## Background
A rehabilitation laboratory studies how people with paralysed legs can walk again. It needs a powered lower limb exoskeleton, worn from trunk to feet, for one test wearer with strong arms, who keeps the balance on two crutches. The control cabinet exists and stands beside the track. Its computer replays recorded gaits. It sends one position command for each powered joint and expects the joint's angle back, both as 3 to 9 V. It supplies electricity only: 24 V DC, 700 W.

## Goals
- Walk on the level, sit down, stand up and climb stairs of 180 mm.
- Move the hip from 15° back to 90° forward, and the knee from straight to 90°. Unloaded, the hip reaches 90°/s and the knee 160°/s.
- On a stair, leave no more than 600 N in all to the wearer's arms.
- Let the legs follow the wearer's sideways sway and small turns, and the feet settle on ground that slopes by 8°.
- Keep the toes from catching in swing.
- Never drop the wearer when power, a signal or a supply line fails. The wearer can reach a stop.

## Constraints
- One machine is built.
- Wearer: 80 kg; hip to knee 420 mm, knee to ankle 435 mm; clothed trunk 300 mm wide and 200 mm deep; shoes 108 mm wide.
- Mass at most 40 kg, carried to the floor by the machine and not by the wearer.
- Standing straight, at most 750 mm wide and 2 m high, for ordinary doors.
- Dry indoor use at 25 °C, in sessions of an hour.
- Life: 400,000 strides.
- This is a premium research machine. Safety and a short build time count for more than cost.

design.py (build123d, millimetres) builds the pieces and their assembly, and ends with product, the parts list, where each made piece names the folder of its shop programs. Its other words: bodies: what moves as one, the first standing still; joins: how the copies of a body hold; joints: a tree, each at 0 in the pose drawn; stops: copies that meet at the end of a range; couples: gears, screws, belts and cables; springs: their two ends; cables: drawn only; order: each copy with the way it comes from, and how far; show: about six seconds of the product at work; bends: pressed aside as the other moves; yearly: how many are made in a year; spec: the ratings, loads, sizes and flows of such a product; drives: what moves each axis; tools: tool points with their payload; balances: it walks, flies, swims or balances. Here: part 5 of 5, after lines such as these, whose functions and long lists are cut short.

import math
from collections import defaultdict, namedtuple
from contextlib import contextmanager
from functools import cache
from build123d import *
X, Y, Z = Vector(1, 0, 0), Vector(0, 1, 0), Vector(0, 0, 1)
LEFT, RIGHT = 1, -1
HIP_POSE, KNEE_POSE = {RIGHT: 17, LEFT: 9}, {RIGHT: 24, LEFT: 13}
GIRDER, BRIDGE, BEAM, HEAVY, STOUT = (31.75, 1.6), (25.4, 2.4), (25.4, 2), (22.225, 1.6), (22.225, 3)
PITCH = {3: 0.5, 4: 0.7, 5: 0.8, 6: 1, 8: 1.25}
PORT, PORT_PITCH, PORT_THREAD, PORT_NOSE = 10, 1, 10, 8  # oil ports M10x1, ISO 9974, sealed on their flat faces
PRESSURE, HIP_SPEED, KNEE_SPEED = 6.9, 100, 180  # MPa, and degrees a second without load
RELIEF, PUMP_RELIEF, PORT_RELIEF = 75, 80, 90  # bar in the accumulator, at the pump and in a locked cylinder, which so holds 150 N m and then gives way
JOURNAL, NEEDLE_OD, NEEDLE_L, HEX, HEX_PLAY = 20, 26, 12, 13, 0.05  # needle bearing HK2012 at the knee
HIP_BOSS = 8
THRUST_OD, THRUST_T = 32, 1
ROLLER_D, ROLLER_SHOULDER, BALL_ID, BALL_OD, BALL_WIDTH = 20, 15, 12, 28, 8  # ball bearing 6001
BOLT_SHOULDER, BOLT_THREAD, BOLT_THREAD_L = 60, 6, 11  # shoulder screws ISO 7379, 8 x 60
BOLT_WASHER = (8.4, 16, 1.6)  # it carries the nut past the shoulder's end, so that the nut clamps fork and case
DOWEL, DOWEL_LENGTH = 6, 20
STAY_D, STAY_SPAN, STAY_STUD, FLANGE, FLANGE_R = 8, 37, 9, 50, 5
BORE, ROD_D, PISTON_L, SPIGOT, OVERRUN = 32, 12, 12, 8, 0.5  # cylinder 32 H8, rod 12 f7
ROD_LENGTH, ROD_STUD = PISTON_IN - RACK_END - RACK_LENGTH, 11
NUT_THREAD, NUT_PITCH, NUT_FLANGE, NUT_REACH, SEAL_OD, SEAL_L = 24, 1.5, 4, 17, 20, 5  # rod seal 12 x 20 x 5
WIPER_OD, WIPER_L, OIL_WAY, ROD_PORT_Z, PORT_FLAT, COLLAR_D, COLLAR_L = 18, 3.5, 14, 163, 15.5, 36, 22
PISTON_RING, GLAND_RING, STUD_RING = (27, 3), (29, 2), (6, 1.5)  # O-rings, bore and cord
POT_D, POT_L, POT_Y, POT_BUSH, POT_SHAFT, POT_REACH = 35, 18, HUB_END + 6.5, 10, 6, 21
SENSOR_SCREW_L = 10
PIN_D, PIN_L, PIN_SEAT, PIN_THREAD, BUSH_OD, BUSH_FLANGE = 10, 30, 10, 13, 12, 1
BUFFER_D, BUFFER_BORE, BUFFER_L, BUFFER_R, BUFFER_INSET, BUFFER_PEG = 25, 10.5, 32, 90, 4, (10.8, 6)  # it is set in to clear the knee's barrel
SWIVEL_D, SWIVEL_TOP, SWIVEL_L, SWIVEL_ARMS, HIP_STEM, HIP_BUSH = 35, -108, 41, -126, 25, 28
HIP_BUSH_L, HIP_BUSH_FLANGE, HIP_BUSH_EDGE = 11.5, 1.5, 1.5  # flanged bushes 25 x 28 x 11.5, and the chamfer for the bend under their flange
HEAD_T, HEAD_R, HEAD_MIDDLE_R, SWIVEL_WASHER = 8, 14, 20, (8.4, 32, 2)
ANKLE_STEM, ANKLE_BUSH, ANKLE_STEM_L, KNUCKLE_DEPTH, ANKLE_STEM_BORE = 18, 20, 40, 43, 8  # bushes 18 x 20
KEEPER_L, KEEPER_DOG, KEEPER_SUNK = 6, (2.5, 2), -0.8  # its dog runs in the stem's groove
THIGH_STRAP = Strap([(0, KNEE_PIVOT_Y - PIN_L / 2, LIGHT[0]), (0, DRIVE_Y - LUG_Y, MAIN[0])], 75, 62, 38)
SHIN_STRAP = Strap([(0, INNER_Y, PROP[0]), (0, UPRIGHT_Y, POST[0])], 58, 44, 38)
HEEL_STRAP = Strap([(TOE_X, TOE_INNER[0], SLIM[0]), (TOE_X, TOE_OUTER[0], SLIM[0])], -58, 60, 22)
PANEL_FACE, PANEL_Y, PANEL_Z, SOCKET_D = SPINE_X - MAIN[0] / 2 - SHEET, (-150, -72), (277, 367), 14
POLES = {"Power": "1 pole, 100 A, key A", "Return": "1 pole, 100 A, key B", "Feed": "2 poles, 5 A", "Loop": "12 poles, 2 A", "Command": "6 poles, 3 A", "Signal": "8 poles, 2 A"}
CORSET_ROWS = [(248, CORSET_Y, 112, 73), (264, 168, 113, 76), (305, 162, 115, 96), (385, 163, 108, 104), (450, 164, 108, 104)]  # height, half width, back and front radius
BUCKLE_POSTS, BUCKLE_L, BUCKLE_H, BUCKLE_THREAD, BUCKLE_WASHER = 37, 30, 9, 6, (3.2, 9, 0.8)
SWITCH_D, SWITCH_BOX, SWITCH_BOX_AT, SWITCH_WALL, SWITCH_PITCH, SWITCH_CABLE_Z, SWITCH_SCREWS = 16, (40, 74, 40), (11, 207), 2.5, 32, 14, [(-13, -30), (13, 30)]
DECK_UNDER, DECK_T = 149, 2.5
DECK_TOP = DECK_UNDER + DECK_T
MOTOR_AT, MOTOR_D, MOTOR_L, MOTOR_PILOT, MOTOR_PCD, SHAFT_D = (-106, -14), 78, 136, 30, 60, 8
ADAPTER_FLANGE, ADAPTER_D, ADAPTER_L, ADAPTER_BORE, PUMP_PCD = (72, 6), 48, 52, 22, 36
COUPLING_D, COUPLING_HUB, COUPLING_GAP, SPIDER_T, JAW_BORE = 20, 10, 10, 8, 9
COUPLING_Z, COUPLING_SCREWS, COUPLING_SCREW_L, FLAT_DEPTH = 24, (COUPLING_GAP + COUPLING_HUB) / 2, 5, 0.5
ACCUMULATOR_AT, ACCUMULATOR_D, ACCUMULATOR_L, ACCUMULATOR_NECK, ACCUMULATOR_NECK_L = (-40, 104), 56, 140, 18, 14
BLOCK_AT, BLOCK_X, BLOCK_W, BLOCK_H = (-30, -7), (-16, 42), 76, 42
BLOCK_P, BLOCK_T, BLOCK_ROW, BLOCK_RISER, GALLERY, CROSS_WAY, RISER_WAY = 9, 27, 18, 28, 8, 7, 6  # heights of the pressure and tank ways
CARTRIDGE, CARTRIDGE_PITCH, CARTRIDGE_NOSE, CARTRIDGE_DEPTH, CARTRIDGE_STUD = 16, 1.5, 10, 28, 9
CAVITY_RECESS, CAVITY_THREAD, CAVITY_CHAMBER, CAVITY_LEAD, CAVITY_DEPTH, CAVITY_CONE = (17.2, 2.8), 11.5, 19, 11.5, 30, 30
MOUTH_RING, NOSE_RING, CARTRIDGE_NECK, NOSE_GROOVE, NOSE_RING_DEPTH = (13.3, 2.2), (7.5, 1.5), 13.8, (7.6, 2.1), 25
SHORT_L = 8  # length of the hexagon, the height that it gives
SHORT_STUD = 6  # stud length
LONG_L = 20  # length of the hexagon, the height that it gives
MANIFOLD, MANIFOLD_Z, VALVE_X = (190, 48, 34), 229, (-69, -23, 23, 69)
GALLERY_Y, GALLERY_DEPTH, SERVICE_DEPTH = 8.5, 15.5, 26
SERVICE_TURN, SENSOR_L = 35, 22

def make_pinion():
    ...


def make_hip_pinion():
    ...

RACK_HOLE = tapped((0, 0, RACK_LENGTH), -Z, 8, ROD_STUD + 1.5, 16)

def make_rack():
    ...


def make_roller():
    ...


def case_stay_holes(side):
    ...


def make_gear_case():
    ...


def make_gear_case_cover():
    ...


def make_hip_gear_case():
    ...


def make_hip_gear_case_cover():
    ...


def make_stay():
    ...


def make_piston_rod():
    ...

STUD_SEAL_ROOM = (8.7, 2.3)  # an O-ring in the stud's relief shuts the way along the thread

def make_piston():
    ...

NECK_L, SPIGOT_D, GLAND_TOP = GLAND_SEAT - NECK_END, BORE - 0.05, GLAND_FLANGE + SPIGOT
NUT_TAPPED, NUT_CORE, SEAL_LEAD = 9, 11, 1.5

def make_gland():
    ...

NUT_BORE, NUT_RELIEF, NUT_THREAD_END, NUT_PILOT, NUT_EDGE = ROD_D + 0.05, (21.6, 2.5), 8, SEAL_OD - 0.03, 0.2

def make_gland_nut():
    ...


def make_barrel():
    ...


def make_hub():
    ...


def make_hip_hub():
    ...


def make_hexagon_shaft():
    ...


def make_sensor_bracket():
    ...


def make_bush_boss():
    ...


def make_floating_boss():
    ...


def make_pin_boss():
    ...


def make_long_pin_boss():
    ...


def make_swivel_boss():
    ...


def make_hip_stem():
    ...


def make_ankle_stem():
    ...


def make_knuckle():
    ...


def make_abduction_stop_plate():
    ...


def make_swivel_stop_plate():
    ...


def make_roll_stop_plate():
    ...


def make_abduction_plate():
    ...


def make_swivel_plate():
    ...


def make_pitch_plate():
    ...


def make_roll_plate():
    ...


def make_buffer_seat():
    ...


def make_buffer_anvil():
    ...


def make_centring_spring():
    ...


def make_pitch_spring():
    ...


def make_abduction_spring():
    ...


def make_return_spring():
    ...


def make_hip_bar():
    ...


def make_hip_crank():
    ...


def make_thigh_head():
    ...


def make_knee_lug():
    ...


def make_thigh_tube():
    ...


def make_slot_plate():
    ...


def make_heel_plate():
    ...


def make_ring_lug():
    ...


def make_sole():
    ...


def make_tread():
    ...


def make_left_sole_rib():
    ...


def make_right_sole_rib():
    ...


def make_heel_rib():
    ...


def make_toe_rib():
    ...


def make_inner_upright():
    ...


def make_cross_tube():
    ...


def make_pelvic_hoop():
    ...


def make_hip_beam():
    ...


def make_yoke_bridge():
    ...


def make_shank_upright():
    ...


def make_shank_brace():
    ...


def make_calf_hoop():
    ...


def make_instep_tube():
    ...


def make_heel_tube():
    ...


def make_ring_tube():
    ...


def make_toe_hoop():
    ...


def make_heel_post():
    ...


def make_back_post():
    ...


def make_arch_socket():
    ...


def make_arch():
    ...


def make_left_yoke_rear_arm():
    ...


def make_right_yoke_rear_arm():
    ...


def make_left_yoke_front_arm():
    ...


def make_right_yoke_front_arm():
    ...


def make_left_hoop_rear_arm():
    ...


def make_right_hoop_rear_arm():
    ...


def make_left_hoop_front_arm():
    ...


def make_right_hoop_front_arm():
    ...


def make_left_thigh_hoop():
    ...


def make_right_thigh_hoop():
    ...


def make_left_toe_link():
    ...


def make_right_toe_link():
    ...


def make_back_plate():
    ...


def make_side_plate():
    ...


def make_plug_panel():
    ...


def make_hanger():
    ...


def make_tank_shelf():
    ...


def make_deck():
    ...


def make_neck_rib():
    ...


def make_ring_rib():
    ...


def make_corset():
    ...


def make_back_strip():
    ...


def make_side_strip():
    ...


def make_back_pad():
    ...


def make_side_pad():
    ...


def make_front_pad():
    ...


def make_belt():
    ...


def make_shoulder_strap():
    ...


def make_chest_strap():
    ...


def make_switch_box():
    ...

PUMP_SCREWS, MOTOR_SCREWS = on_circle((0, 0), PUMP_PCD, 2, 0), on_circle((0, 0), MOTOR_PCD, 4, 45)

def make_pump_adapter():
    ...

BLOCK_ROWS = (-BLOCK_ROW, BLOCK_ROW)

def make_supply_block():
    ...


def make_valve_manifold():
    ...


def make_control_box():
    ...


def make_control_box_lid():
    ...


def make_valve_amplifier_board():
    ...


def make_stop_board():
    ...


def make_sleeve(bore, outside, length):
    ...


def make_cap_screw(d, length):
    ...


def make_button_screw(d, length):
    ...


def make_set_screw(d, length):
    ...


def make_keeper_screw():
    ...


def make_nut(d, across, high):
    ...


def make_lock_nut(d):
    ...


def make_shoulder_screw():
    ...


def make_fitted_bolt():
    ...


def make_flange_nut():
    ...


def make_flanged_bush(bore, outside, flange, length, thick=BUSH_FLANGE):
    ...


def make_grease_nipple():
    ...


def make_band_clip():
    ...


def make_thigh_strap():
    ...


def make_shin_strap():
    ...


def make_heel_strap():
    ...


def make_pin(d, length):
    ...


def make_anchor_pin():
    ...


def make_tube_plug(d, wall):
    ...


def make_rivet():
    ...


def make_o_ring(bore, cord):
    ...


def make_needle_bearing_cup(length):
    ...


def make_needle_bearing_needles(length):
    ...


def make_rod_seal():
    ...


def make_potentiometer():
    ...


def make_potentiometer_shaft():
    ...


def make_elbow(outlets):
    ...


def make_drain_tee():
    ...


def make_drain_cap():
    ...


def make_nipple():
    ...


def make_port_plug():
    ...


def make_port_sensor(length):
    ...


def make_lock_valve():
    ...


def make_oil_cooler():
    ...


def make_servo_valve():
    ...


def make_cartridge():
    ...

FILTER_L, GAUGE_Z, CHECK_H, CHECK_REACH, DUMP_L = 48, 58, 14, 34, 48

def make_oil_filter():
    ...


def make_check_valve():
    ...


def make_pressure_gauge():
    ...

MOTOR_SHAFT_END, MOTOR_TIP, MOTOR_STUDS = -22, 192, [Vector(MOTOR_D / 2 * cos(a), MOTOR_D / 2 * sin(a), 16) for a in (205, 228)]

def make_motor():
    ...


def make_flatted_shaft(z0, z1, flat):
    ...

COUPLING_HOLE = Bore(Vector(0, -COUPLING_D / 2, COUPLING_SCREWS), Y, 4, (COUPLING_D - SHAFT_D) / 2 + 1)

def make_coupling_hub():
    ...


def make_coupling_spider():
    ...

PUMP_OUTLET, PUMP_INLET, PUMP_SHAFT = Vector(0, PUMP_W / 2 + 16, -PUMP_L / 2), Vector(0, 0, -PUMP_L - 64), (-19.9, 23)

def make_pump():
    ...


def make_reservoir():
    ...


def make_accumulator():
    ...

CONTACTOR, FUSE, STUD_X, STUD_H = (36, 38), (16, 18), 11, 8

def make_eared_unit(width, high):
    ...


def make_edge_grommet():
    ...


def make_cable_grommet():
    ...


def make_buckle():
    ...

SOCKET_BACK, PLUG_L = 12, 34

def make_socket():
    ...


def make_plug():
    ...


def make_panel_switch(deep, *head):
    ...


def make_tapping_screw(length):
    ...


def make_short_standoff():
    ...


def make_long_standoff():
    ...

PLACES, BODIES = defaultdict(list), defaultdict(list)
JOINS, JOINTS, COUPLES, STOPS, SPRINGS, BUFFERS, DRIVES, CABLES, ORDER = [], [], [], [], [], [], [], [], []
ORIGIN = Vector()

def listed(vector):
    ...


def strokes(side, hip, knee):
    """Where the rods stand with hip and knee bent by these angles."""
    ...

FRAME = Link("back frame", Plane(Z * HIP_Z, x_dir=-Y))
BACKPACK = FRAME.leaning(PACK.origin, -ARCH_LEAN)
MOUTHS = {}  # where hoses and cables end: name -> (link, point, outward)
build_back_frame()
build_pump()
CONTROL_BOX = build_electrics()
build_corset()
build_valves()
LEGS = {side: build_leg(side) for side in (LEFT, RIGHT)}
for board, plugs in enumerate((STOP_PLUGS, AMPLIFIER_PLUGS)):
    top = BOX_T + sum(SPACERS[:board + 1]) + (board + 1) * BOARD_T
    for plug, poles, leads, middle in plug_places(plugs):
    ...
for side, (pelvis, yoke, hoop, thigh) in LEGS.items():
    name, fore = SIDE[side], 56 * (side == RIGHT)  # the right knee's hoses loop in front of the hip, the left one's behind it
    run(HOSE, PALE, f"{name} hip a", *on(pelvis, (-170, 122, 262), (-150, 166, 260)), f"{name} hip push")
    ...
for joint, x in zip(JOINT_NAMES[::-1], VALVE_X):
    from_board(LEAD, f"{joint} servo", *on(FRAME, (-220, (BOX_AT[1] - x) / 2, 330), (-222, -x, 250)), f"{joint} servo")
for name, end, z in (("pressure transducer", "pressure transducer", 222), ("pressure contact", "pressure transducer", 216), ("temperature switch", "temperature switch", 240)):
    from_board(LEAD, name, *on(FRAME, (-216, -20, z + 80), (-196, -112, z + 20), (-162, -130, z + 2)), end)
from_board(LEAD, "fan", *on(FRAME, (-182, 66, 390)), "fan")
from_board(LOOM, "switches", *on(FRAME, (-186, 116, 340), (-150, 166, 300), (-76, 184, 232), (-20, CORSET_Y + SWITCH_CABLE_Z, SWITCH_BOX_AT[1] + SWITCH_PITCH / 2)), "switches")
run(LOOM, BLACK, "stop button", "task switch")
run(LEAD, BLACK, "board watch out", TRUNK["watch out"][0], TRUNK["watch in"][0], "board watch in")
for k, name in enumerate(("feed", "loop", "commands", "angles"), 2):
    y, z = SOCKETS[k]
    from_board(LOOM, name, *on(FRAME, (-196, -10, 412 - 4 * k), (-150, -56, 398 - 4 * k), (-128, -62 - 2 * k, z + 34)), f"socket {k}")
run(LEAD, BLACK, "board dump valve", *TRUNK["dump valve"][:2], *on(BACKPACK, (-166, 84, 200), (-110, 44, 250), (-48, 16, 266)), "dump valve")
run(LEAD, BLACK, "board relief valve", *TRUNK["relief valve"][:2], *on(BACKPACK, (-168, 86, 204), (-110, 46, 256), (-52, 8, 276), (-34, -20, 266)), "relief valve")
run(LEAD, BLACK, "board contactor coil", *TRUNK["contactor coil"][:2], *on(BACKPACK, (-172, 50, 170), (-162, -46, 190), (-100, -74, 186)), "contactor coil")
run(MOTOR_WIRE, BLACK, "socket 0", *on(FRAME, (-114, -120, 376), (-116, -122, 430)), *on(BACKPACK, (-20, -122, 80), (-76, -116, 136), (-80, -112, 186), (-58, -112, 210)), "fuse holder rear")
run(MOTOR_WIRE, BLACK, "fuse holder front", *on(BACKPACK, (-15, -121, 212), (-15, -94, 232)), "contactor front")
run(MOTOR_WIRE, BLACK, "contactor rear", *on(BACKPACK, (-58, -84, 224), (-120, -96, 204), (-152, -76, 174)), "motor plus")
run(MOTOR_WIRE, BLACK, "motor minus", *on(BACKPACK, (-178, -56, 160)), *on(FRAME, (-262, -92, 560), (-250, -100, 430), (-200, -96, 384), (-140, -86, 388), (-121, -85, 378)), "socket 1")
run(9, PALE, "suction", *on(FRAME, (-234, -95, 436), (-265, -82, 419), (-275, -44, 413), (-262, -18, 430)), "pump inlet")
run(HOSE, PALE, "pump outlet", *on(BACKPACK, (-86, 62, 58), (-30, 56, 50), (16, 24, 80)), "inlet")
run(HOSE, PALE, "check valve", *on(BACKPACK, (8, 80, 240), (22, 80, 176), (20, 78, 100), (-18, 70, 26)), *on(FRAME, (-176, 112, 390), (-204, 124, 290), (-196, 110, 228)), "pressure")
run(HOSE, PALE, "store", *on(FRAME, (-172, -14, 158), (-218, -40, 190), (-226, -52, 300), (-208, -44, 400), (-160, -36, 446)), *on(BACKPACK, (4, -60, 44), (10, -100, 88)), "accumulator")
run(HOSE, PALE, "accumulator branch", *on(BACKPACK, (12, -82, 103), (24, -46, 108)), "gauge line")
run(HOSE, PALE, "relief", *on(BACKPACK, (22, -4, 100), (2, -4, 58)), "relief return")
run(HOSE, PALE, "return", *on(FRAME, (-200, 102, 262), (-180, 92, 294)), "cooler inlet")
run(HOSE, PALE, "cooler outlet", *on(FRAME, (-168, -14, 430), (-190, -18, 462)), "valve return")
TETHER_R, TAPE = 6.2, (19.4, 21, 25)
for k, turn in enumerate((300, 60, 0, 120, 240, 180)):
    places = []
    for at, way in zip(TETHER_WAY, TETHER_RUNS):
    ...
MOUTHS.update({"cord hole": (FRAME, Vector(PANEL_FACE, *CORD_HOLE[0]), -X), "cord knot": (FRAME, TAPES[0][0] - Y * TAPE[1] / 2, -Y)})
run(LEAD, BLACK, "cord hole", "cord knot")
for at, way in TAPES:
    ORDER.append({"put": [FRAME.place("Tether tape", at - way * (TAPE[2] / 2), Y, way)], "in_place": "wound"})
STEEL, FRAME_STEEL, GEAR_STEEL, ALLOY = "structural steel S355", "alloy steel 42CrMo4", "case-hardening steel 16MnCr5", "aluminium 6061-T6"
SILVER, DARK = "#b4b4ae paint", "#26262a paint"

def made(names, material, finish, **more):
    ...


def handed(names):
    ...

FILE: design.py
def thread(male, d, at, along, length, pitch=0):
    return {"male": male, "d": d, "pitch": pitch or PITCH[d], "from": listed(Vector(at)), "to": listed(Vector(at) + Vector(along) * length)}


def threads(holes):
    return [thread(False, hole.d, hole.at, hole.along, hole.thread, hole.pitch) for hole in holes if hole.pitch]


def bought(name, material, finish, grams, *own):
    return {"bought": name, "material": material, "finish": finish, "grams": grams} | ({"threads": list(own)} if own else {})


NOSE = thread(True, PORT, ORIGIN, -Z, PORT_NOSE, PORT_PITCH)
CARTRIDGE_THREAD = thread(True, CARTRIDGE, Z * -CAVITY_RECESS[1], -Z, CARTRIDGE_STUD - CAVITY_RECESS[1], CARTRIDGE_PITCH)
SHOULDER_THREAD, SWITCH_THREAD = thread(True, 8, Z * -2.8, -Z, PIN_THREAD - 2.8), thread(True, SWITCH_D, ORIGIN, -Z, 10, 1)
BUSH_STRIP = "mild steel strip with sintered bronze and PTFE lining"
JAW_COUPLING = "jaw coupling 20 x 30, bores 8, 3 N m rated and 6 peak"
PIECES = {
    **made("Gear case, Hip gear case", ALLOY, "aluminium", threads=threads(case_stay_holes(RIGHT))),
    **made("Gear case cover, Hip gear case cover", ALLOY, "aluminium", threads=threads(case_stay_holes(LEFT))),
    **made("Pinion, Hip pinion, Roller", GEAR_STEEL, "blackened steel"),
    **made("Rack", GEAR_STEEL, "blackened steel", threads=threads([RACK_HOLE])),
    **made("Stay", "aluminium 7075-T6", "aluminium", threads=[thread(True, 5, Z * -STAY_STUD, Z, STAY_STUD - 2 * PITCH[5])]),
    **made("Piston rod", "hardened shaft steel", "chrome",
           threads=[thread(True, 8, Z * z, Z * way, ROD_STUD - 2 * PITCH[8]) for z, way in ((-ROD_STUD, 1), (ROD_LENGTH + ROD_STUD, -1))]),
    **made("Piston", "aluminium 7075-T6", "aluminium", threads=[thread(False, 8, Z * PISTON_L, -Z, PISTON_L - STUD_SEAL_ROOM[1])]),
    **made("Gland", ALLOY, "aluminium", threads=[thread(False, NUT_THREAD, Z * -NECK_L, Z, NUT_TAPPED, NUT_PITCH)]),
    **made("Gland nut", "phosphor bronze", "bronze", threads=[thread(True, NUT_THREAD, Z * NUT_THREAD_END, -Z, NUT_THREAD_END - NUT_RELIEF[1], NUT_PITCH)]),
    **made("Barrel", ALLOY, "#94948e anodised aluminium"),
    **made("Hexagon shaft", "alloy steel 42CrMo4", "blackened steel"),
    **made("Sensor bracket", "aluminium 5052-H32", "aluminium"),
    **made("Hub, Hip hub, Bush boss, Floating boss, Pin boss, Long pin boss, Swivel boss, Hip stem, Ankle stem, Buffer seat, Buffer anvil", FRAME_STEEL, SILVER),
    **made("Knuckle, Heel plate, Hip beam, Pelvic hoop, Side plate, Heel post, Sole, Heel rib, Toe rib, Slot plate, Ring lug, Back post, Arch socket", FRAME_STEEL, DARK),
    **made(handed("toe link, sole rib"), FRAME_STEEL, DARK),
    **made(handed("yoke rear arm, yoke front arm, hoop rear arm, hoop front arm, thigh hoop"), FRAME_STEEL, SILVER),
    **made("Arch, Cross tube, Yoke bridge, Thigh tube, Shank upright, Shank brace, Inner upright, Calf hoop, Instep tube, Heel tube, Ring tube, Toe hoop", FRAME_STEEL, SILVER),
    **made("Hip bar, Hip crank, Thigh head, Knee lug, Hanger, Abduction stop plate, Swivel stop plate, Roll stop plate, Abduction plate, Swivel plate, Pitch plate, Roll plate", FRAME_STEEL, SILVER),
    **made("Back plate, Plug panel, Tank shelf, Deck, Neck rib, Ring rib", STEEL, DARK),
    **made("Back strip, Side strip", "aluminium 5052-H32", "aluminium"),
    **made("Centring spring, Pitch spring, Abduction spring, Return spring", "spring steel", "blackened steel"),
    **made("Tread", "rubber", "black rubber"),
    **made("Corset", "PA12", "#85837a plastic"),
    **made("Switch box", "PA12", "black plastic"),
    **made("Back pad, Side pad, Front pad", "foam", "#77756e foam"),
    **made("Upper belt", "fabric", "#1c1c1c fabric", folder="belt"),
    **made("Lower belt", "fabric", "#74726b fabric", folder="belt"),
    **made("Shoulder strap", "fabric", "#3a3936 fabric"),
    **made("Chest strap", "fabric", "#74726b fabric"),
    **made("Pump adapter, Supply block, Valve manifold", ALLOY, "aluminium"),
    **made("Control box, Control box lid", "aluminium 5052-H32", DARK),
    **made("Valve amplifier board, Stop board", "FR4", "green"),
    "Needle bearing cup": bought("drawn cup needle bearing HK2012, 20 x 26 x 12", "case-hardened sheet steel", "bright steel", 7.7),
    "Needle bearing cage": bought("drawn cup needle bearing HK2012, 20 x 26 x 12", "bearing steel 100Cr6 needles in a steel cage", "bright steel", 6.3),
    "Hip needle bearing cup": bought("drawn cup needle bearing HK2020, 20 x 26 x 20", "case-hardened sheet steel", "bright steel", 13.2),
    "Hip needle bearing cage": bought("drawn cup needle bearing HK2020, 20 x 26 x 20", "bearing steel 100Cr6 needles in a steel cage", "bright steel", 10.8),
    "Grease nipple": bought("grease nipple M6, DIN 71412 A, straight", "zinc steel", "zinc steel", 3.1, thread(True, 6, ORIGIN, -Z, 5.5)),
    "Buffer": bought("elastomer spring 25 x 10.5 x 32, ISO 10069-1, 3.5 kN at 30%", "polyurethane rubber 90 shore a", "black rubber", 16),
    "Band clip": bought("band clip for tube 19, band 12 x 0.8", "steel", "zinc steel", 6) | {"flexible": True},
    "Coupling hub": bought(JAW_COUPLING, "aluminium", "aluminium", 8.5, thread(False, 4, COUPLING_HOLE.at, Y, (COUPLING_D - SHAFT_D) / 2)),
    "Coupling spider": bought(JAW_COUPLING, "polyurethane rubber 92 shore a", "yellow plastic", 1.7),
    "Cartridge seal": {"bought": "ORING 13.3x2.2", "material": "rubber NBR"},
    "Nose seal": {"bought": "ORING 7.5x1.5", "material": "rubber NBR"},
    "Roller bearing outer ring": bought("deep groove ball bearing 6001, 12 x 28 x 8", "bearing steel 100Cr6", "bright steel", 15),
    "Roller bearing inner ring": bought("deep groove ball bearing 6001, 12 x 28 x 8", "bearing steel 100Cr6", "bright steel", 7),
    "Thrust washer": bought("thrust washer 20 x 32 x 1, hardened", "spring steel", "bright steel", 4),
    "Dowel": {"bought": "ISO2338 6x20"},
    "Rod seal": bought("hydraulic rod seal 12 x 20 x 5, polyurethane u-cup, 400 bar", "polyurethane 93 shore a", "blue", 0.97),
    "Wiper": bought("rod wiper 12 x 18 x 3.5, steel-cased", "rubber NBR", "black rubber", 1),
    "Piston seal": {"bought": "ORING 27x3", "material": "rubber NBR"},
    "Gland seal": {"bought": "ORING 29x2", "material": "rubber NBR"},
    "Stud seal": {"bought": "ORING 6x1.5", "material": "rubber NBR"},
    "Elbow": bought("hydraulic banjo elbow M10x1 with face seal, for DN4 hose, 210 bar", "steel", "zinc steel", 24, NOSE),
    "Double elbow": bought("hydraulic double banjo M10x1 with face seal, for two DN4 hoses, 210 bar", "steel", "zinc steel", 38, NOSE),
    "Drain tee": bought("double banjo tee M10x1 with face seal, for four DN4 hoses, 16 bar", "brass", "nickel", 30, NOSE),
    "Drain cap": bought("crimp cap for a DN4 hose nipple", "brass", "nickel", 1.5),
    "Nipple": bought("hydraulic nipple M10x1 with face seal, for DN4 hose, 210 bar", "steel", "zinc steel", 18, NOSE),
    "Port plug": bought("screw plug M10x1 with face seal", "steel", "zinc steel", 9, NOSE),
    "Potentiometer": bought("precision potentiometer 35 mm, 5k linear, single turn, M10 bush", "phenolic", "black plastic", 32, thread(True, POT_BUSH, ORIGIN, Z, 6, 0.75)),
    "Potentiometer shaft": bought("precision potentiometer 35 mm, 5k linear, single turn, M10 bush", "stainless steel", "bright steel", 6),
    "Potentiometer nut": bought("thin panel nut M10x0.75, hexagon 12, 2 thick, brass", "brass", "nickel", 1, thread(False, POT_BUSH, ORIGIN, Z, 2, 0.75)),
    "Pivot screw": bought("shoulder screw 10 x 40, M8, ISO 7379, 12.9", "alloy steel 12.9", "blackened steel", 38.9, SHOULDER_THREAD),
    "Pivot bush": bought("flanged composite bush 10 x 12 x 9, flange 18", BUSH_STRIP, "tin-plated steel", 3.4),
    "Swivel bush": bought("flanged composite bush 25 x 28 x 11.5, flange 35", BUSH_STRIP, "tin-plated steel", 14.67),
    "Upper knuckle bush": bought("flanged composite bush 18 x 20 x 12, flange 26", BUSH_STRIP, "tin-plated steel", 7),
    "Lower knuckle bush": bought("wrapped composite bush 18 x 20 x 15", BUSH_STRIP, "tin-plated steel", 6.8),
    "Swivel washer": bought("penny washer M8, 32 x 2, zinc steel", "steel", "zinc steel", 11.8),
    "Anchor pin": bought("grooved pin with neck 5 x 28 for a tension spring, DIN 1469", "steel", "bright steel", 4),
    "Tube plug": bought("ribbed rubber plug for tube 25.4 x 2.4", "rubber EPDM", "black rubber", 2),
    "Beam plug": bought("ribbed rubber plug for tube 31.75 x 1.6", "rubber EPDM", "black rubber", 3),
    "Case screw": {"bought": "ISO4762 M5x30"},
    "Barrel screw": {"bought": "ISO4762 M5x25"},
    "Drive bolt": bought("shoulder screw 8 x 60, M6, ISO 7379, 12.9", "alloy steel 12.9", "blackened steel", 30.7, thread(True, BOLT_THREAD, Z * -(BOLT_SHOULDER + 2), -Z, BOLT_THREAD_L - 2)),
    "Drive nut": bought("flanged lock nut M6, DIN 6926", "steel", "zinc steel", 3.6, thread(False, BOLT_THREAD, ORIGIN, Z, 8)),
    "Drive washer": {"bought": "ISO7089 M8"},

    "Lock nut": {"bought": "ISO7040 M8"},
    "Hub set screw": {"bought": "ISO4026 M5x6"},
    "Sensor set screw": {"bought": "ISO4026 M5x10"},
    "Keeper screw": bought("set screw with dog point ISO 4028 M4x6, 45H", "alloy steel 12.9", "blackened steel", 0.4, thread(True, 4, ORIGIN, -Z, KEEPER_L - KEEPER_DOG[1])),
    "Stop screw": {"bought": "ISO4762 M5x12"},
    "Stop nut": {"bought": "ISO7040 M5"},
    "Heavy stop screw": {"bought": "ISO4762 M6x16"},
    "Heavy stop nut": {"bought": "ISO7040 M6"},
    "Cooler screw": {"bought": "ISO4762 M4x6"},
    **{f"{name} strap": bought(f"hook-and-loop {name.lower()} strap with two eyes, webbing {strap.width} wide", "fabric", "#1c1c1c fabric", grams)
       for name, strap, grams in (("Thigh", THIGH_STRAP, 16), ("Shin", SHIN_STRAP, 13), ("Heel", HEEL_STRAP, 12))},
    "Swivel screw": {"bought": "ISO7380 M8x16"},
    "Corset screw": {"bought": "ISO7380 M6x20"},
    "Corset nut": {"bought": "ISO7040 M6"},
    "Buckle screw": {"bought": "ISO7380 M3x10"},
    "Buckle washer": bought("large or penny washer ISO7093 M3, 9 x 0.8, zinc steel", "mild steel", "zinc steel", 0.35),
    "Switch box screw": {"bought": "TAPPING 2.9x13"},
    "Rivet": {"bought": "RIVET 4x6"},
    "Motor screw": {"bought": "ISO4762 M5x16"},
    "Pump screw": {"bought": "ISO4762 M5x60"},
    "Coupling screw": {"bought": "ISO4026 M4x5"},
    "Block screw": {"bought": "ISO4762 M5x55"},
    "Block nut": {"bought": "ISO7040 M5"},
    "Valve screw": {"bought": "ISO4762 M4x20"},
    "Manifold screw": {"bought": "ISO4762 M4x40"},
    "Base screw": {"bought": "ISO4762 M3x8"},
    "Clip screw": {"bought": "ISO4762 M3x8"},
    "Clip nut": {"bought": "ISO4032 M3"},
    "Lid screw": {"bought": "ISO4762 M3x6"},
    **{f"{name} standoff": bought(f"male-female hexagon standoff M3 x {length} + 6, 5.5 across flats, brass", "brass", "brass", grams,
                                  thread(True, 3, Z * -0.75, -Z, SHORT_STUD - 0.75), thread(False, 3, Z * length, -Z, SHORT_STUD))
       for name, length, grams in (("Short", SHORT_L, 1.78), ("Long", LONG_L, 4.45))},
    "Tether tape": bought("cloth tape, 25 wide, wound on the cables", "fabric", "white fabric", 2),
    "Edge grommet": bought("edge grommet for a window of 70 x 36 in 1 mm sheet", "rubber EPDM", "black rubber", 4),
    "Cable grommet": bought("rubber grommet for a 6 mm hole, 6 x 3.5, 2.5 mm panel", "rubber EPDM", "black rubber", 0.2),
    "Buckle": bought("cam buckle, a screw-on clip for 30 mm webbing", "zinc", "#2a2a2a paint", 28, *[thread(False, 3, X * (way * BUCKLE_POSTS / 2), Z, BUCKLE_THREAD) for way in (-1, 1)]),
    "Motor": bought("DC motor 24 V 500 W, 3500 rpm, 78 mm frame", "steel", "#8b8b86 paint", 2700, *[thread(False, 5, (x, y, 0), Z, 9) for x, y in MOTOR_SCREWS]),
    "Motor shaft": bought("DC motor 24 V 500 W, 3500 rpm, 78 mm frame", "steel", "blackened steel", 84),
    "Pump": bought("gear pump 1 mL a turn, 100 bar, with suction strainer", "aluminium", "aluminium", 420),
    "Pump shaft": bought("gear pump 1 mL a turn, 100 bar, with suction strainer", "steel", "bright steel", 17),
    "Reservoir": bought("sealed oil reservoir 0.25 L with bladder, filled", "aluminium", "#4a4a48 paint", 380, thread(True, 8, ORIGIN, -Z, 14)),
    "Accumulator": bought("piston accumulator 0.2 L, 100 bar", "steel", "#3a3a3a paint", 750, thread(True, ACCUMULATOR_NECK, ORIGIN, -Z, ACCUMULATOR_NECK_L, 1.5),
                          thread(False, PORT, Z * -ACCUMULATOR_NECK_L, Z, PORT_THREAD + 1, PORT_PITCH)),
    "Accumulator nut": bought("thin nut M18x1.5, hexagon 24, 5 thick", "steel", "zinc steel", 10, thread(False, ACCUMULATOR_NECK, ORIGIN, Z, 5, 1.5)),
    **{name: bought(f"solenoid-operated cartridge relief valve M16x1.5, open without power, set to {bar} bar, for continuous switching, 24 V 8 W", "steel", "black plastic", 140, CARTRIDGE_THREAD)
       for name, bar in (("Relief valve", RELIEF), ("Dump valve", PUMP_RELIEF))},
    "Pressure gauge": bought("pressure gauge 42 mm, damped, 0 to 100 bar, M10x1 with face seal", "stainless steel", "bright steel", 80, NOSE),
    "Filter": bought("in-line pressure filter 10 micron, M10x1 with face seal", "aluminium", "#3a3a3a paint", 60, NOSE, thread(False, PORT, Z * FILTER_L, -Z, PORT_THREAD, PORT_PITCH)),
    "Check valve": bought("angle check valve M10x1 with face seal, 210 bar", "steel", "blackened steel", 55, NOSE),
    "Servo valve": bought("servo valve ISO 10372-01, 7.5 L/min, 10 mA, with its O-rings", "aluminium", "#2c2c2c paint", 190),
    "Lock valve": bought(f"banjo solenoid lock valve M10x1 with face seal, normally closed, port relief {PORT_RELIEF} bar and make-up check to a through drain, manual release, 24 V 3 W",
                         "steel", "blackened steel", 70, NOSE),
    "Oil cooler": bought("oil cooler 80 x 92 with fan 24 V 4 W, 8 W/K, 10 bar, for DN4 hose", "aluminium", "#2c2c2c paint", 260),
    "Pressure transducer": bought("pressure transducer 100 bar, 24 V, with a contact that closes at 55 and opens at 35 bar, M10x1 with face seal", "stainless steel", "bright steel", 30, NOSE),
    "Temperature switch": bought("temperature switch, opens at 70 C, M10x1 with face seal", "brass", "brass", 25, NOSE),
    "Contactor": bought("DC contactor 24 V 80 A, coil 5 W", "phenolic", "black plastic", 140),
    "Fuse holder": bought("fuse holder 100 A with slow strip fuse 50 A", "phenolic", "black plastic", 30),
    **{f"{kind} socket": bought(f"keyed circular panel socket M14, {poles}", "brass", "nickel", 14, thread(True, SOCKET_D, ORIGIN, -Z, SOCKET_BACK, 1)) for kind, poles in POLES.items()},
    **{f"{kind} plug": bought(f"keyed circular plug with lock ring and cable clamp, {poles}", "PA6", "black plastic", 14) for kind, poles in POLES.items()},
    "Socket nut": bought("thin panel nut M14x1, hexagon 17, 2.5 thick, brass", "brass", "nickel", 2, thread(False, SOCKET_D, ORIGIN, Z, 2.5, 1)),
    "Stop button": bought("emergency stop button 16 mm, 30 mm head, twist release, 1 NC", "PA6", "#b01c14 plastic", 18, SWITCH_THREAD),
    "Task switch": bought("rotary selector switch 16 mm, 6 places", "PA6", "black plastic", 18, SWITCH_THREAD),
    "Switch nut": bought("thin panel nut M16x1, hexagon 19, 2.5 thick, brass", "brass", "nickel", 2, thread(False, SWITCH_D, ORIGIN, Z, 2.5, 1)),
}


def flow(link, start, end, bore):
    return {"of": "hydraulic oil", "bar": round(10 * PRESSURE), "in": listed(link.point(start)), "out": listed(link.point(end)), "bore": bore}


# In the block: from the pump's line to the filter, from the accumulator's branch to the gauge, and from the relief valve to the tank's line.
# In the manifold: from the valves' supply to the accumulator's line, and from the cylinders' drains to the return
BLOCK = BACKPACK.within((*BLOCK_AT, DECK_TOP))
FLOWS = [*[flow(BLOCK, (BLOCK_X[1] - 12, y, BLOCK_P), (BLOCK_RISER, y, BLOCK_H - 12), 4) for y in BLOCK_ROWS], flow(BLOCK, (0, -BLOCK_ROW / 2, BLOCK_T), (BLOCK_X[1] - 12, 0, BLOCK_T), 4),
         *[flow(MOUTHS["store"][0], (12 - MANIFOLD[0] / 2, way * GALLERY_Y, -GALLERY_DEPTH), (0, way * (MANIFOLD[1] / 2 - 10), -GALLERY_DEPTH), 4) for way in (-1, 1)]]


def stride(right_hip, right_knee, left_hip, left_knee, seconds, ankle=0):
    return {"move": strokes(RIGHT, right_hip, right_knee) | strokes(LEFT, left_hip, left_knee) | {"left ankle pitch": ankle, "right ankle pitch": -ankle}, "seconds": seconds}


if __name__ == "__main__":
    assembly = Compound(children=[
        *[at * make_gear_case() for at in PLACES["Gear case"]],  # Gear case
        *[at * make_gear_case_cover() for at in PLACES["Gear case cover"]],  # Gear case cover
        *[at * make_pinion() for at in PLACES["Pinion"]],  # Pinion
        *[at * make_rack() for at in PLACES["Rack"]],  # Rack
        *[at * make_roller() for at in PLACES["Roller"]],  # Roller
        *[at * make_stay() for at in PLACES["Stay"]],  # Stay
        *[at * make_piston_rod() for at in PLACES["Piston rod"]],  # Piston rod
        *[at * make_piston() for at in PLACES["Piston"]],  # Piston
        *[at * make_gland() for at in PLACES["Gland"]],  # Gland
        *[at * make_gland_nut() for at in PLACES["Gland nut"]],  # Gland nut
        *[at * make_barrel() for at in PLACES["Barrel"]],  # Barrel
        *[at * make_hexagon_shaft() for at in PLACES["Hexagon shaft"]],  # Hexagon shaft
        *[at * make_sensor_bracket() for at in PLACES["Sensor bracket"]],  # Sensor bracket
        *[at * make_hub() for at in PLACES["Hub"]],  # Hub
        *[at * make_bush_boss() for at in PLACES["Bush boss"]],  # Bush boss
        *[at * make_floating_boss() for at in PLACES["Floating boss"]],  # Floating boss
        *[at * make_pin_boss() for at in PLACES["Pin boss"]],  # Pin boss
        *[at * make_swivel_boss() for at in PLACES["Swivel boss"]],  # Swivel boss
        *[at * make_hip_stem() for at in PLACES["Hip stem"]],  # Hip stem
        *[at * make_ankle_stem() for at in PLACES["Ankle stem"]],  # Ankle stem
        *[at * make_knuckle() for at in PLACES["Knuckle"]],  # Knuckle
        *[at * make_abduction_stop_plate() for at in PLACES["Abduction stop plate"]],  # Abduction stop plate
        *[at * make_swivel_stop_plate() for at in PLACES["Swivel stop plate"]],  # Swivel stop plate
        *[at * make_roll_stop_plate() for at in PLACES["Roll stop plate"]],  # Roll stop plate
        *[at * make_abduction_plate() for at in PLACES["Abduction plate"]],  # Abduction plate
        *[at * make_swivel_plate() for at in PLACES["Swivel plate"]],  # Swivel plate
        *[at * make_pitch_plate() for at in PLACES["Pitch plate"]],  # Pitch plate
        *[at * make_roll_plate() for at in PLACES["Roll plate"]],  # Roll plate
        *[at * make_centring_spring() for at in PLACES["Centring spring"]],  # Centring spring
        *[at * make_pitch_spring() for at in PLACES["Pitch spring"]],  # Pitch spring
        *[at * make_return_spring() for at in PLACES["Return spring"]],  # Return spring
        *[at * make_hip_bar() for at in PLACES["Hip bar"]],  # Hip bar
        *[at * make_hip_crank() for at in PLACES["Hip crank"]],  # Hip crank
        *[at * make_yoke_bridge() for at in PLACES["Yoke bridge"]],  # Yoke bridge
        *[at * make_thigh_head() for at in PLACES["Thigh head"]],  # Thigh head
        *[at * make_thigh_tube() for at in PLACES["Thigh tube"]],  # Thigh tube
        *[at * make_knee_lug() for at in PLACES["Knee lug"]],  # Knee lug
        *[at * make_shank_upright() for at in PLACES["Shank upright"]],  # Shank upright
        *[at * make_shank_brace() for at in PLACES["Shank brace"]],  # Shank brace
        *[at * make_inner_upright() for at in PLACES["Inner upright"]],  # Inner upright
        *[at * make_calf_hoop() for at in PLACES["Calf hoop"]],  # Calf hoop
        *[at * make_slot_plate() for at in PLACES["Slot plate"]],  # Slot plate
        *[at * make_heel_plate() for at in PLACES["Heel plate"]],  # Heel plate
        *[at * make_instep_tube() for at in PLACES["Instep tube"]],  # Instep tube
        *[at * make_heel_tube() for at in PLACES["Heel tube"]],  # Heel tube
        *[at * make_ring_tube() for at in PLACES["Ring tube"]],  # Ring tube
        *[at * make_ring_lug() for at in PLACES["Ring lug"]],  # Ring lug
        *[at * make_toe_hoop() for at in PLACES["Toe hoop"]],  # Toe hoop
        *[at * make_heel_post() for at in PLACES["Heel post"]],  # Heel post
        *[at * make_sole() for at in PLACES["Sole"]],  # Sole
        *[at * make_tread() for at in PLACES["Tread"]],  # Tread
        *[at * make_left_yoke_rear_arm() for at in PLACES["Left yoke rear arm"]],  # Left yoke rear arm
        *[at * make_right_yoke_rear_arm() for at in PLACES["Right yoke rear arm"]],  # Right yoke rear arm
        *[at * make_left_yoke_front_arm() for at in PLACES["Left yoke front arm"]],  # Left yoke front arm
        *[at * make_right_yoke_front_arm() for at in PLACES["Right yoke front arm"]],  # Right yoke front arm
        *[at * make_left_hoop_rear_arm() for at in PLACES["Left hoop rear arm"]],  # Left hoop rear arm
        *[at * make_right_hoop_rear_arm() for at in PLACES["Right hoop rear arm"]],  # Right hoop rear arm
        *[at * make_left_hoop_front_arm() for at in PLACES["Left hoop front arm"]],  # Left hoop front arm
        *[at * make_right_hoop_front_arm() for at in PLACES["Right hoop front arm"]],  # Right hoop front arm
        *[at * make_left_thigh_hoop() for at in PLACES["Left thigh hoop"]],  # Left thigh hoop
        *[at * make_right_thigh_hoop() for at in PLACES["Right thigh hoop"]],  # Right thigh hoop
        *[at * make_left_toe_link() for at in PLACES["Left toe link"]],  # Left toe link
        *[at * make_right_toe_link() for at in PLACES["Right toe link"]],  # Right toe link
        *[at * make_back_post() for at in PLACES["Back post"]],  # Back post
        *[at * make_arch_socket() for at in PLACES["Arch socket"]],  # Arch socket
        *[at * make_arch() for at in PLACES["Arch"]],  # Arch
        *[at * make_pelvic_hoop() for at in PLACES["Pelvic hoop"]],  # Pelvic hoop
        *[at * make_hip_beam() for at in PLACES["Hip beam"]],  # Hip beam
        *[at * make_side_plate() for at in PLACES["Side plate"]],  # Side plate
        *[at * make_cross_tube() for at in PLACES["Cross tube"]],  # Cross tube
        *[at * make_back_plate() for at in PLACES["Back plate"]],  # Back plate
        *[at * make_plug_panel() for at in PLACES["Plug panel"]],  # Plug panel
        *[at * make_tank_shelf() for at in PLACES["Tank shelf"]],  # Tank shelf
        *[at * make_deck() for at in PLACES["Deck"]],  # Deck
        *[at * make_neck_rib() for at in PLACES["Neck rib"]],  # Neck rib
        *[at * make_ring_rib() for at in PLACES["Ring rib"]],  # Ring rib
        *[at * make_corset() for at in PLACES["Corset"]],  # Corset
        *[at * make_back_strip() for at in PLACES["Back strip"]],  # Back strip
        *[at * make_side_strip() for at in PLACES["Side strip"]],  # Side strip
        *[at * make_back_pad() for at in PLACES["Back pad"]],  # Back pad
        *[at * make_side_pad() for at in PLACES["Side pad"]],  # Side pad
        *[at * make_shoulder_strap() for at in PLACES["Shoulder strap"]],  # Shoulder strap
        *[at * make_switch_box() for at in PLACES["Switch box"]],  # Switch box
        *[at * make_pump_adapter() for at in PLACES["Pump adapter"]],  # Pump adapter
        *[at * make_supply_block() for at in PLACES["Supply block"]],  # Supply block
        *[at * make_valve_manifold() for at in PLACES["Valve manifold"]],  # Valve manifold
        *[at * make_control_box() for at in PLACES["Control box"]],  # Control box
        *[at * make_control_box_lid() for at in PLACES["Control box lid"]],  # Control box lid
        *[at * make_valve_amplifier_board() for at in PLACES["Valve amplifier board"]],  # Valve amplifier board
        *[at * make_stop_board() for at in PLACES["Stop board"]],  # Stop board
        *[at * make_long_pin_boss() for at in PLACES["Long pin boss"]],  # Long pin boss
        *[at * make_abduction_spring() for at in PLACES["Abduction spring"]],  # Abduction spring
        *[at * make_left_sole_rib() for at in PLACES["Left sole rib"]],  # Left sole rib
        *[at * make_right_sole_rib() for at in PLACES["Right sole rib"]],  # Right sole rib
        *[at * make_hanger() for at in PLACES["Hanger"]],  # Hanger
        *[at * make_belt() for at in PLACES["Upper belt"]],  # Upper belt
        *[at * make_belt() for at in PLACES["Lower belt"]],  # Lower belt
        *[at * make_needle_bearing_cup(NEEDLE_L) for at in PLACES["Needle bearing cup"]],  # Needle bearing cup
        *[at * make_needle_bearing_needles(NEEDLE_L) for at in PLACES["Needle bearing cage"]],  # Needle bearing cage
        *[at * make_sleeve(17.2, BALL_OD, BALL_WIDTH) for at in PLACES["Roller bearing outer ring"]],  # Roller bearing outer ring
        *[at * make_sleeve(BALL_ID, 17, BALL_WIDTH) for at in PLACES["Roller bearing inner ring"]],  # Roller bearing inner ring
        *[at * make_sleeve(JOURNAL + 0.1, THRUST_OD, THRUST_T) for at in PLACES["Thrust washer"]],  # Thrust washer
        *[at * make_pin(DOWEL, DOWEL_LENGTH) for at in PLACES["Dowel"]],  # Dowel
        *[at * make_rod_seal() for at in PLACES["Rod seal"]],  # Rod seal
        *[at * make_sleeve(ROD_D, WIPER_OD, WIPER_L) for at in PLACES["Wiper"]],  # Wiper
        *[at * make_o_ring(*PISTON_RING) for at in PLACES["Piston seal"]],  # Piston seal
        *[at * make_o_ring(*GLAND_RING) for at in PLACES["Gland seal"]],  # Gland seal
        *[at * make_elbow(1) for at in PLACES["Elbow"]],  # Elbow
        *[at * make_nipple() for at in PLACES["Nipple"]],  # Nipple
        *[at * make_port_plug() for at in PLACES["Port plug"]],  # Port plug
        *[at * make_potentiometer() for at in PLACES["Potentiometer"]],  # Potentiometer
        *[at * make_potentiometer_shaft() for at in PLACES["Potentiometer shaft"]],  # Potentiometer shaft
        *[at * make_nut(POT_BUSH, 12, 2) for at in PLACES["Potentiometer nut"]],  # Potentiometer nut
        *[at * make_shoulder_screw() for at in PLACES["Pivot screw"]],  # Pivot screw
        *[at * make_flanged_bush(PIN_D, BUSH_OD, 18, 9) for at in PLACES["Pivot bush"]],  # Pivot bush
        *[at * make_flanged_bush(HIP_STEM, HIP_BUSH, 35, HIP_BUSH_L, HIP_BUSH_FLANGE) for at in PLACES["Swivel bush"]],  # Swivel bush
        *[at * make_flanged_bush(ANKLE_STEM, ANKLE_BUSH, 26, 12) for at in PLACES["Upper knuckle bush"]],  # Upper knuckle bush
        *[at * make_sleeve(ANKLE_STEM, ANKLE_BUSH, 15) for at in PLACES["Lower knuckle bush"]],  # Lower knuckle bush
        *[at * make_sleeve(*SWIVEL_WASHER) for at in PLACES["Swivel washer"]],  # Swivel washer
        *[at * make_anchor_pin() for at in PLACES["Anchor pin"]],  # Anchor pin
        *[at * make_tube_plug(*BRIDGE) for at in PLACES["Tube plug"]],  # Tube plug
        *[at * make_cap_screw(5, 30) for at in PLACES["Case screw"]],  # Case screw
        *[at * make_cap_screw(5, 25) for at in PLACES["Barrel screw"]],  # Barrel screw
        *[at * make_fitted_bolt() for at in PLACES["Drive bolt"]],  # Drive bolt
        *[at * make_lock_nut(8) for at in PLACES["Lock nut"]],  # Lock nut
        *[at * make_set_screw(5, 6) for at in PLACES["Hub set screw"]],  # Hub set screw
        *[at * make_keeper_screw() for at in PLACES["Keeper screw"]],  # Keeper screw
        *[at * make_cap_screw(5, 12) for at in PLACES["Stop screw"]],  # Stop screw
        *[at * make_button_screw(8, 16) for at in PLACES["Swivel screw"]],  # Swivel screw
        *[at * make_button_screw(6, 20) for at in PLACES["Corset screw"]],  # Corset screw
        *[at * make_button_screw(3, 10) for at in PLACES["Buckle screw"]],  # Buckle screw
        *[at * make_tapping_screw(13) for at in PLACES["Switch box screw"]],  # Switch box screw
        *[at * make_rivet() for at in PLACES["Rivet"]],  # Rivet
        *[at * make_cap_screw(5, 16) for at in PLACES["Motor screw"]],  # Motor screw
        *[at * make_cap_screw(5, 60) for at in PLACES["Pump screw"]],  # Pump screw
        *[at * make_set_screw(4, COUPLING_SCREW_L) for at in PLACES["Coupling screw"]],  # Coupling screw
        *[at * make_cap_screw(5, 55) for at in PLACES["Block screw"]],  # Block screw
        *[at * make_cap_screw(4, 20) for at in PLACES["Valve screw"]],  # Valve screw
        *[at * make_cap_screw(4, 40) for at in PLACES["Manifold screw"]],  # Manifold screw
        *[at * make_cap_screw(3, 8) for at in PLACES["Base screw"]],  # Base screw
        *[at * make_edge_grommet() for at in PLACES["Edge grommet"]],  # Edge grommet
        *[at * make_buckle() for at in PLACES["Buckle"]],  # Buckle
        *[at * make_motor() for at in PLACES["Motor"]],  # Motor
        *[at * make_flatted_shaft(MOTOR_SHAFT_END, MOTOR_TIP, COUPLING_SCREWS - COUPLING_Z - DECK_T) for at in PLACES["Motor shaft"]],  # Motor shaft
        *[at * make_pump() for at in PLACES["Pump"]],  # Pump
        *[at * make_flatted_shaft(*PUMP_SHAFT, ADAPTER_L - COUPLING_Z - COUPLING_SCREWS) for at in PLACES["Pump shaft"]],  # Pump shaft
        *[at * make_reservoir() for at in PLACES["Reservoir"]],  # Reservoir
        *[at * make_accumulator() for at in PLACES["Accumulator"]],  # Accumulator
        *[at * make_nut(ACCUMULATOR_NECK, 24, 5) for at in PLACES["Accumulator nut"]],  # Accumulator nut
        *[at * make_cartridge() for at in PLACES["Relief valve"]],  # Relief valve
        *[at * make_cartridge() for at in PLACES["Dump valve"]],  # Dump valve
        *[at * make_pressure_gauge() for at in PLACES["Pressure gauge"]],  # Pressure gauge
        *[at * make_oil_filter() for at in PLACES["Filter"]],  # Filter
        *[at * make_check_valve() for at in PLACES["Check valve"]],  # Check valve
        *[at * make_servo_valve() for at in PLACES["Servo valve"]],  # Servo valve
        *[at * make_lock_valve() for at in PLACES["Lock valve"]],  # Lock valve
        *[at * make_port_sensor(SENSOR_L) for at in PLACES["Pressure transducer"]],  # Pressure transducer
        *[at * make_port_sensor(SENSOR_L) for at in PLACES["Temperature switch"]],  # Temperature switch
        *[at * make_eared_unit(*CONTACTOR) for at in PLACES["Contactor"]],  # Contactor
        *[at * make_eared_unit(*FUSE) for at in PLACES["Fuse holder"]],  # Fuse holder
        *[at * make_nut(SOCKET_D, 17, 2.5) for at in PLACES["Socket nut"]],  # Socket nut
        *[at * make_panel_switch(34, (7, 4), (7, 13), (15, 13), (15, 23), (11, 27)) for at in PLACES["Stop button"]],  # Stop button
        *[at * make_panel_switch(30, (8, 4), (7, 16)) for at in PLACES["Task switch"]],  # Task switch
        *[at * make_nut(SWITCH_D, 19, 2.5) for at in PLACES["Switch nut"]],  # Switch nut
        *[at * make_sleeve(*TAPE) for at in PLACES["Tether tape"]],  # Tether tape
        *[at * make_o_ring(*STUD_RING) for at in PLACES["Stud seal"]],  # Stud seal
        *[at * make_set_screw(5, SENSOR_SCREW_L) for at in PLACES["Sensor set screw"]],  # Sensor set screw
        *[at * make_lock_nut(5) for at in PLACES["Stop nut"]],  # Stop nut
        *[at * make_lock_nut(5) for at in PLACES["Block nut"]],  # Block nut
        *[at * make_lock_nut(6) for at in PLACES["Corset nut"]],  # Corset nut
        *[at * make_cap_screw(3, 6) for at in PLACES["Lid screw"]],  # Lid screw
        *[at * make_short_standoff() for at in PLACES["Short standoff"]],  # Short standoff
        *[at * make_long_standoff() for at in PLACES["Long standoff"]],  # Long standoff
        *[at * make_cable_grommet() for at in PLACES["Cable grommet"]],  # Cable grommet
        *[at * make_socket() for at in PLACES["Power socket"]],  # Power socket
        *[at * make_socket() for at in PLACES["Signal socket"]],  # Signal socket
        *[at * make_plug() for at in PLACES["Power plug"]],  # Power plug
        *[at * make_plug() for at in PLACES["Signal plug"]],  # Signal plug
        *[at * make_socket() for at in PLACES["Return socket"]],  # Return socket
        *[at * make_plug() for at in PLACES["Return plug"]],  # Return plug
        *[at * make_socket() for at in PLACES["Feed socket"]],  # Feed socket
        *[at * make_plug() for at in PLACES["Feed plug"]],  # Feed plug
        *[at * make_socket() for at in PLACES["Loop socket"]],  # Loop socket
        *[at * make_plug() for at in PLACES["Loop plug"]],  # Loop plug
        *[at * make_socket() for at in PLACES["Command socket"]],  # Command socket
        *[at * make_plug() for at in PLACES["Command plug"]],  # Command plug
        *[at * make_flange_nut() for at in PLACES["Drive nut"]],  # Drive nut
        *[at * make_cap_screw(6, 16) for at in PLACES["Heavy stop screw"]],  # Heavy stop screw
        *[at * make_lock_nut(6) for at in PLACES["Heavy stop nut"]],  # Heavy stop nut
        *[at * make_oil_cooler() for at in PLACES["Oil cooler"]],  # Oil cooler
        *[at * make_cap_screw(4, 6) for at in PLACES["Cooler screw"]],  # Cooler screw
        *[at * make_thigh_strap() for at in PLACES["Thigh strap"]],  # Thigh strap
        *[at * make_shin_strap() for at in PLACES["Shin strap"]],  # Shin strap
        *[at * make_heel_strap() for at in PLACES["Heel strap"]],  # Heel strap
        *[at * make_hip_gear_case() for at in PLACES["Hip gear case"]],  # Hip gear case
        *[at * make_hip_gear_case_cover() for at in PLACES["Hip gear case cover"]],  # Hip gear case cover
        *[at * make_hip_pinion() for at in PLACES["Hip pinion"]],  # Hip pinion
        *[at * make_hip_hub() for at in PLACES["Hip hub"]],  # Hip hub
        *[at * make_buffer_seat() for at in PLACES["Buffer seat"]],  # Buffer seat
        *[at * make_buffer_anvil() for at in PLACES["Buffer anvil"]],  # Buffer anvil
        *[at * make_heel_rib() for at in PLACES["Heel rib"]],  # Heel rib
        *[at * make_toe_rib() for at in PLACES["Toe rib"]],  # Toe rib
        *[at * make_chest_strap() for at in PLACES["Chest strap"]],  # Chest strap
        *[at * make_front_pad() for at in PLACES["Front pad"]],  # Front pad
        *[at * make_grease_nipple() for at in PLACES["Grease nipple"]],  # Grease nipple
        *[at * make_band_clip() for at in PLACES["Band clip"]],  # Band clip
        *[at * make_cap_screw(3, 8) for at in PLACES["Clip screw"]],  # Clip screw
        *[at * make_nut(3, 5.5, 2.4) for at in PLACES["Clip nut"]],  # Clip nut
        *[at * make_coupling_hub() for at in PLACES["Coupling hub"]],  # Coupling hub
        *[at * make_coupling_spider() for at in PLACES["Coupling spider"]],  # Coupling spider
        *[at * make_drain_tee() for at in PLACES["Drain tee"]],  # Drain tee
        *[at * make_drain_cap() for at in PLACES["Drain cap"]],  # Drain cap
        *[at * make_needle_bearing_cup(NEEDLE_L + HIP_BOSS) for at in PLACES["Hip needle bearing cup"]],  # Hip needle bearing cup
        *[at * make_needle_bearing_needles(NEEDLE_L + HIP_BOSS) for at in PLACES["Hip needle bearing cage"]],  # Hip needle bearing cage
        *[at * make_sleeve(BUFFER_BORE, BUFFER_D, BUFFER_L) for at in PLACES["Buffer"]],  # Buffer
        *[at * make_o_ring(*MOUTH_RING) for at in PLACES["Cartridge seal"]],  # Cartridge seal
        *[at * make_o_ring(*NOSE_RING) for at in PLACES["Nose seal"]],  # Nose seal
        *[at * make_elbow(2) for at in PLACES["Double elbow"]],  # Double elbow
        *[at * make_tube_plug(*GIRDER) for at in PLACES["Beam plug"]],  # Beam plug
        *[at * make_sleeve(*BOLT_WASHER) for at in PLACES["Drive washer"]],  # Drive washer
        *[at * make_sleeve(*BUCKLE_WASHER) for at in PLACES["Buckle washer"]],  # Buckle washer
    ])

product = {
    "name": "Hydraulic walking exoskeleton",
    "yearly": 1,
    "pieces": PIECES,
    "bodies": dict(BODIES),
    # Frames are welded on bars through their bosses and a hexagon through their hubs, spring plates from behind only, and their fits are honed after hardening. Bushes and wipers, sold oversize, are drawn as they sit
    # Rods, stays, gland nuts and the screws in metal that have no lock nut go in with thread locker; only the keepers list it
    "joins": JOINS,
    "joints": JOINTS,
    "stops": STOPS,
    "couples": COUPLES,
    "springs": SPRINGS,
    "bends": BUFFERS,
    "drives": DRIVES,

    "tools": [{"on": "Corset-1", "at": listed(FRAME.point(Z * CORSET_ROWS[0][0])), "payload_kg": 80}],
    "balances": True,  # it walks, but the wearer keeps the balance on two crutches, and unworn it hangs from a frame
    # Rails, from the tether: 24 V for the motor, which a controller at the cabinet holds to 26 A from its start on; unchecked it would take 27 A running and 80 A for an instant as it starts unloaded (Power and Return sockets of 100 A, slow fuse 50 A, contactor 80 A, 10 mm2 wire);
    # 24 V 2.5 A for the stop board (Feed socket); 24 V 0.4 A for the amplifier board (Command socket), which makes 12 V 0.1 A for the potentiometers.
    # Amplifier board: each servo valve (10 mA) has a bridge that is driven by command less angle; each potentiometer and the transducer has its input, and goes back to the computer (Signal socket).
    # A broken lead takes its angle or command out of the window of 3 to 9 V, and the watch relay then opens the stop loop. The right leg's potentiometers face the other way, and have their end leads swapped.
    # Stop board: the computer's loop (Loop socket), the watch relay, the temperature switch and the stop button lie in series with the run relay, which holds itself in and, once dropped,
    # waits for the cabinet's start button. It feeds contactor, fan and the relief valve's coil, and tells the computer. The motor runs on, and the cabinet shuts the dump valve under 62 bar and opens it over 69.
    # The lock relay opens the eight lock valves only while the run relay is in, the transducer's contact finds pressure, and the computer, having set its commands to the angles, releases them.
    # So a stop cuts the motor and holds the joints, and the relief valve opens and empties the accumulator, as the gauge shows. The task switch's lines pass through to the computer.
    "cables": CABLES,
    "order": ORDER,
    "show": [stride(38, 60, 2, 8, 0.7), stride(26, 8, -14, 12, 0.6, -10), stride(2, 8, 38, 60, 0.7), stride(-14, 12, 26, 8, 0.6, 10), stride(72, 88, 4, 8, 1), stride(8, 12, 4, 30, 0.7),
             stride(4, 8, 72, 88, 1), stride(HIP_POSE[RIGHT], KNEE_POSE[RIGHT], HIP_POSE[LEFT], KNEE_POSE[LEFT], 0.8)],
    "spec": {"grams": 29000,
             "volts": 24, "watts": 700, "flows": FLOWS,
             "loads": [{"in": copy, "bar": bar} for copy, bar in (("Barrel-1", PORT_RELIEF), ("Gland-1", PORT_RELIEF), ("Supply block-1", PUMP_RELIEF), ("Valve manifold-1", RELIEF))]},
}
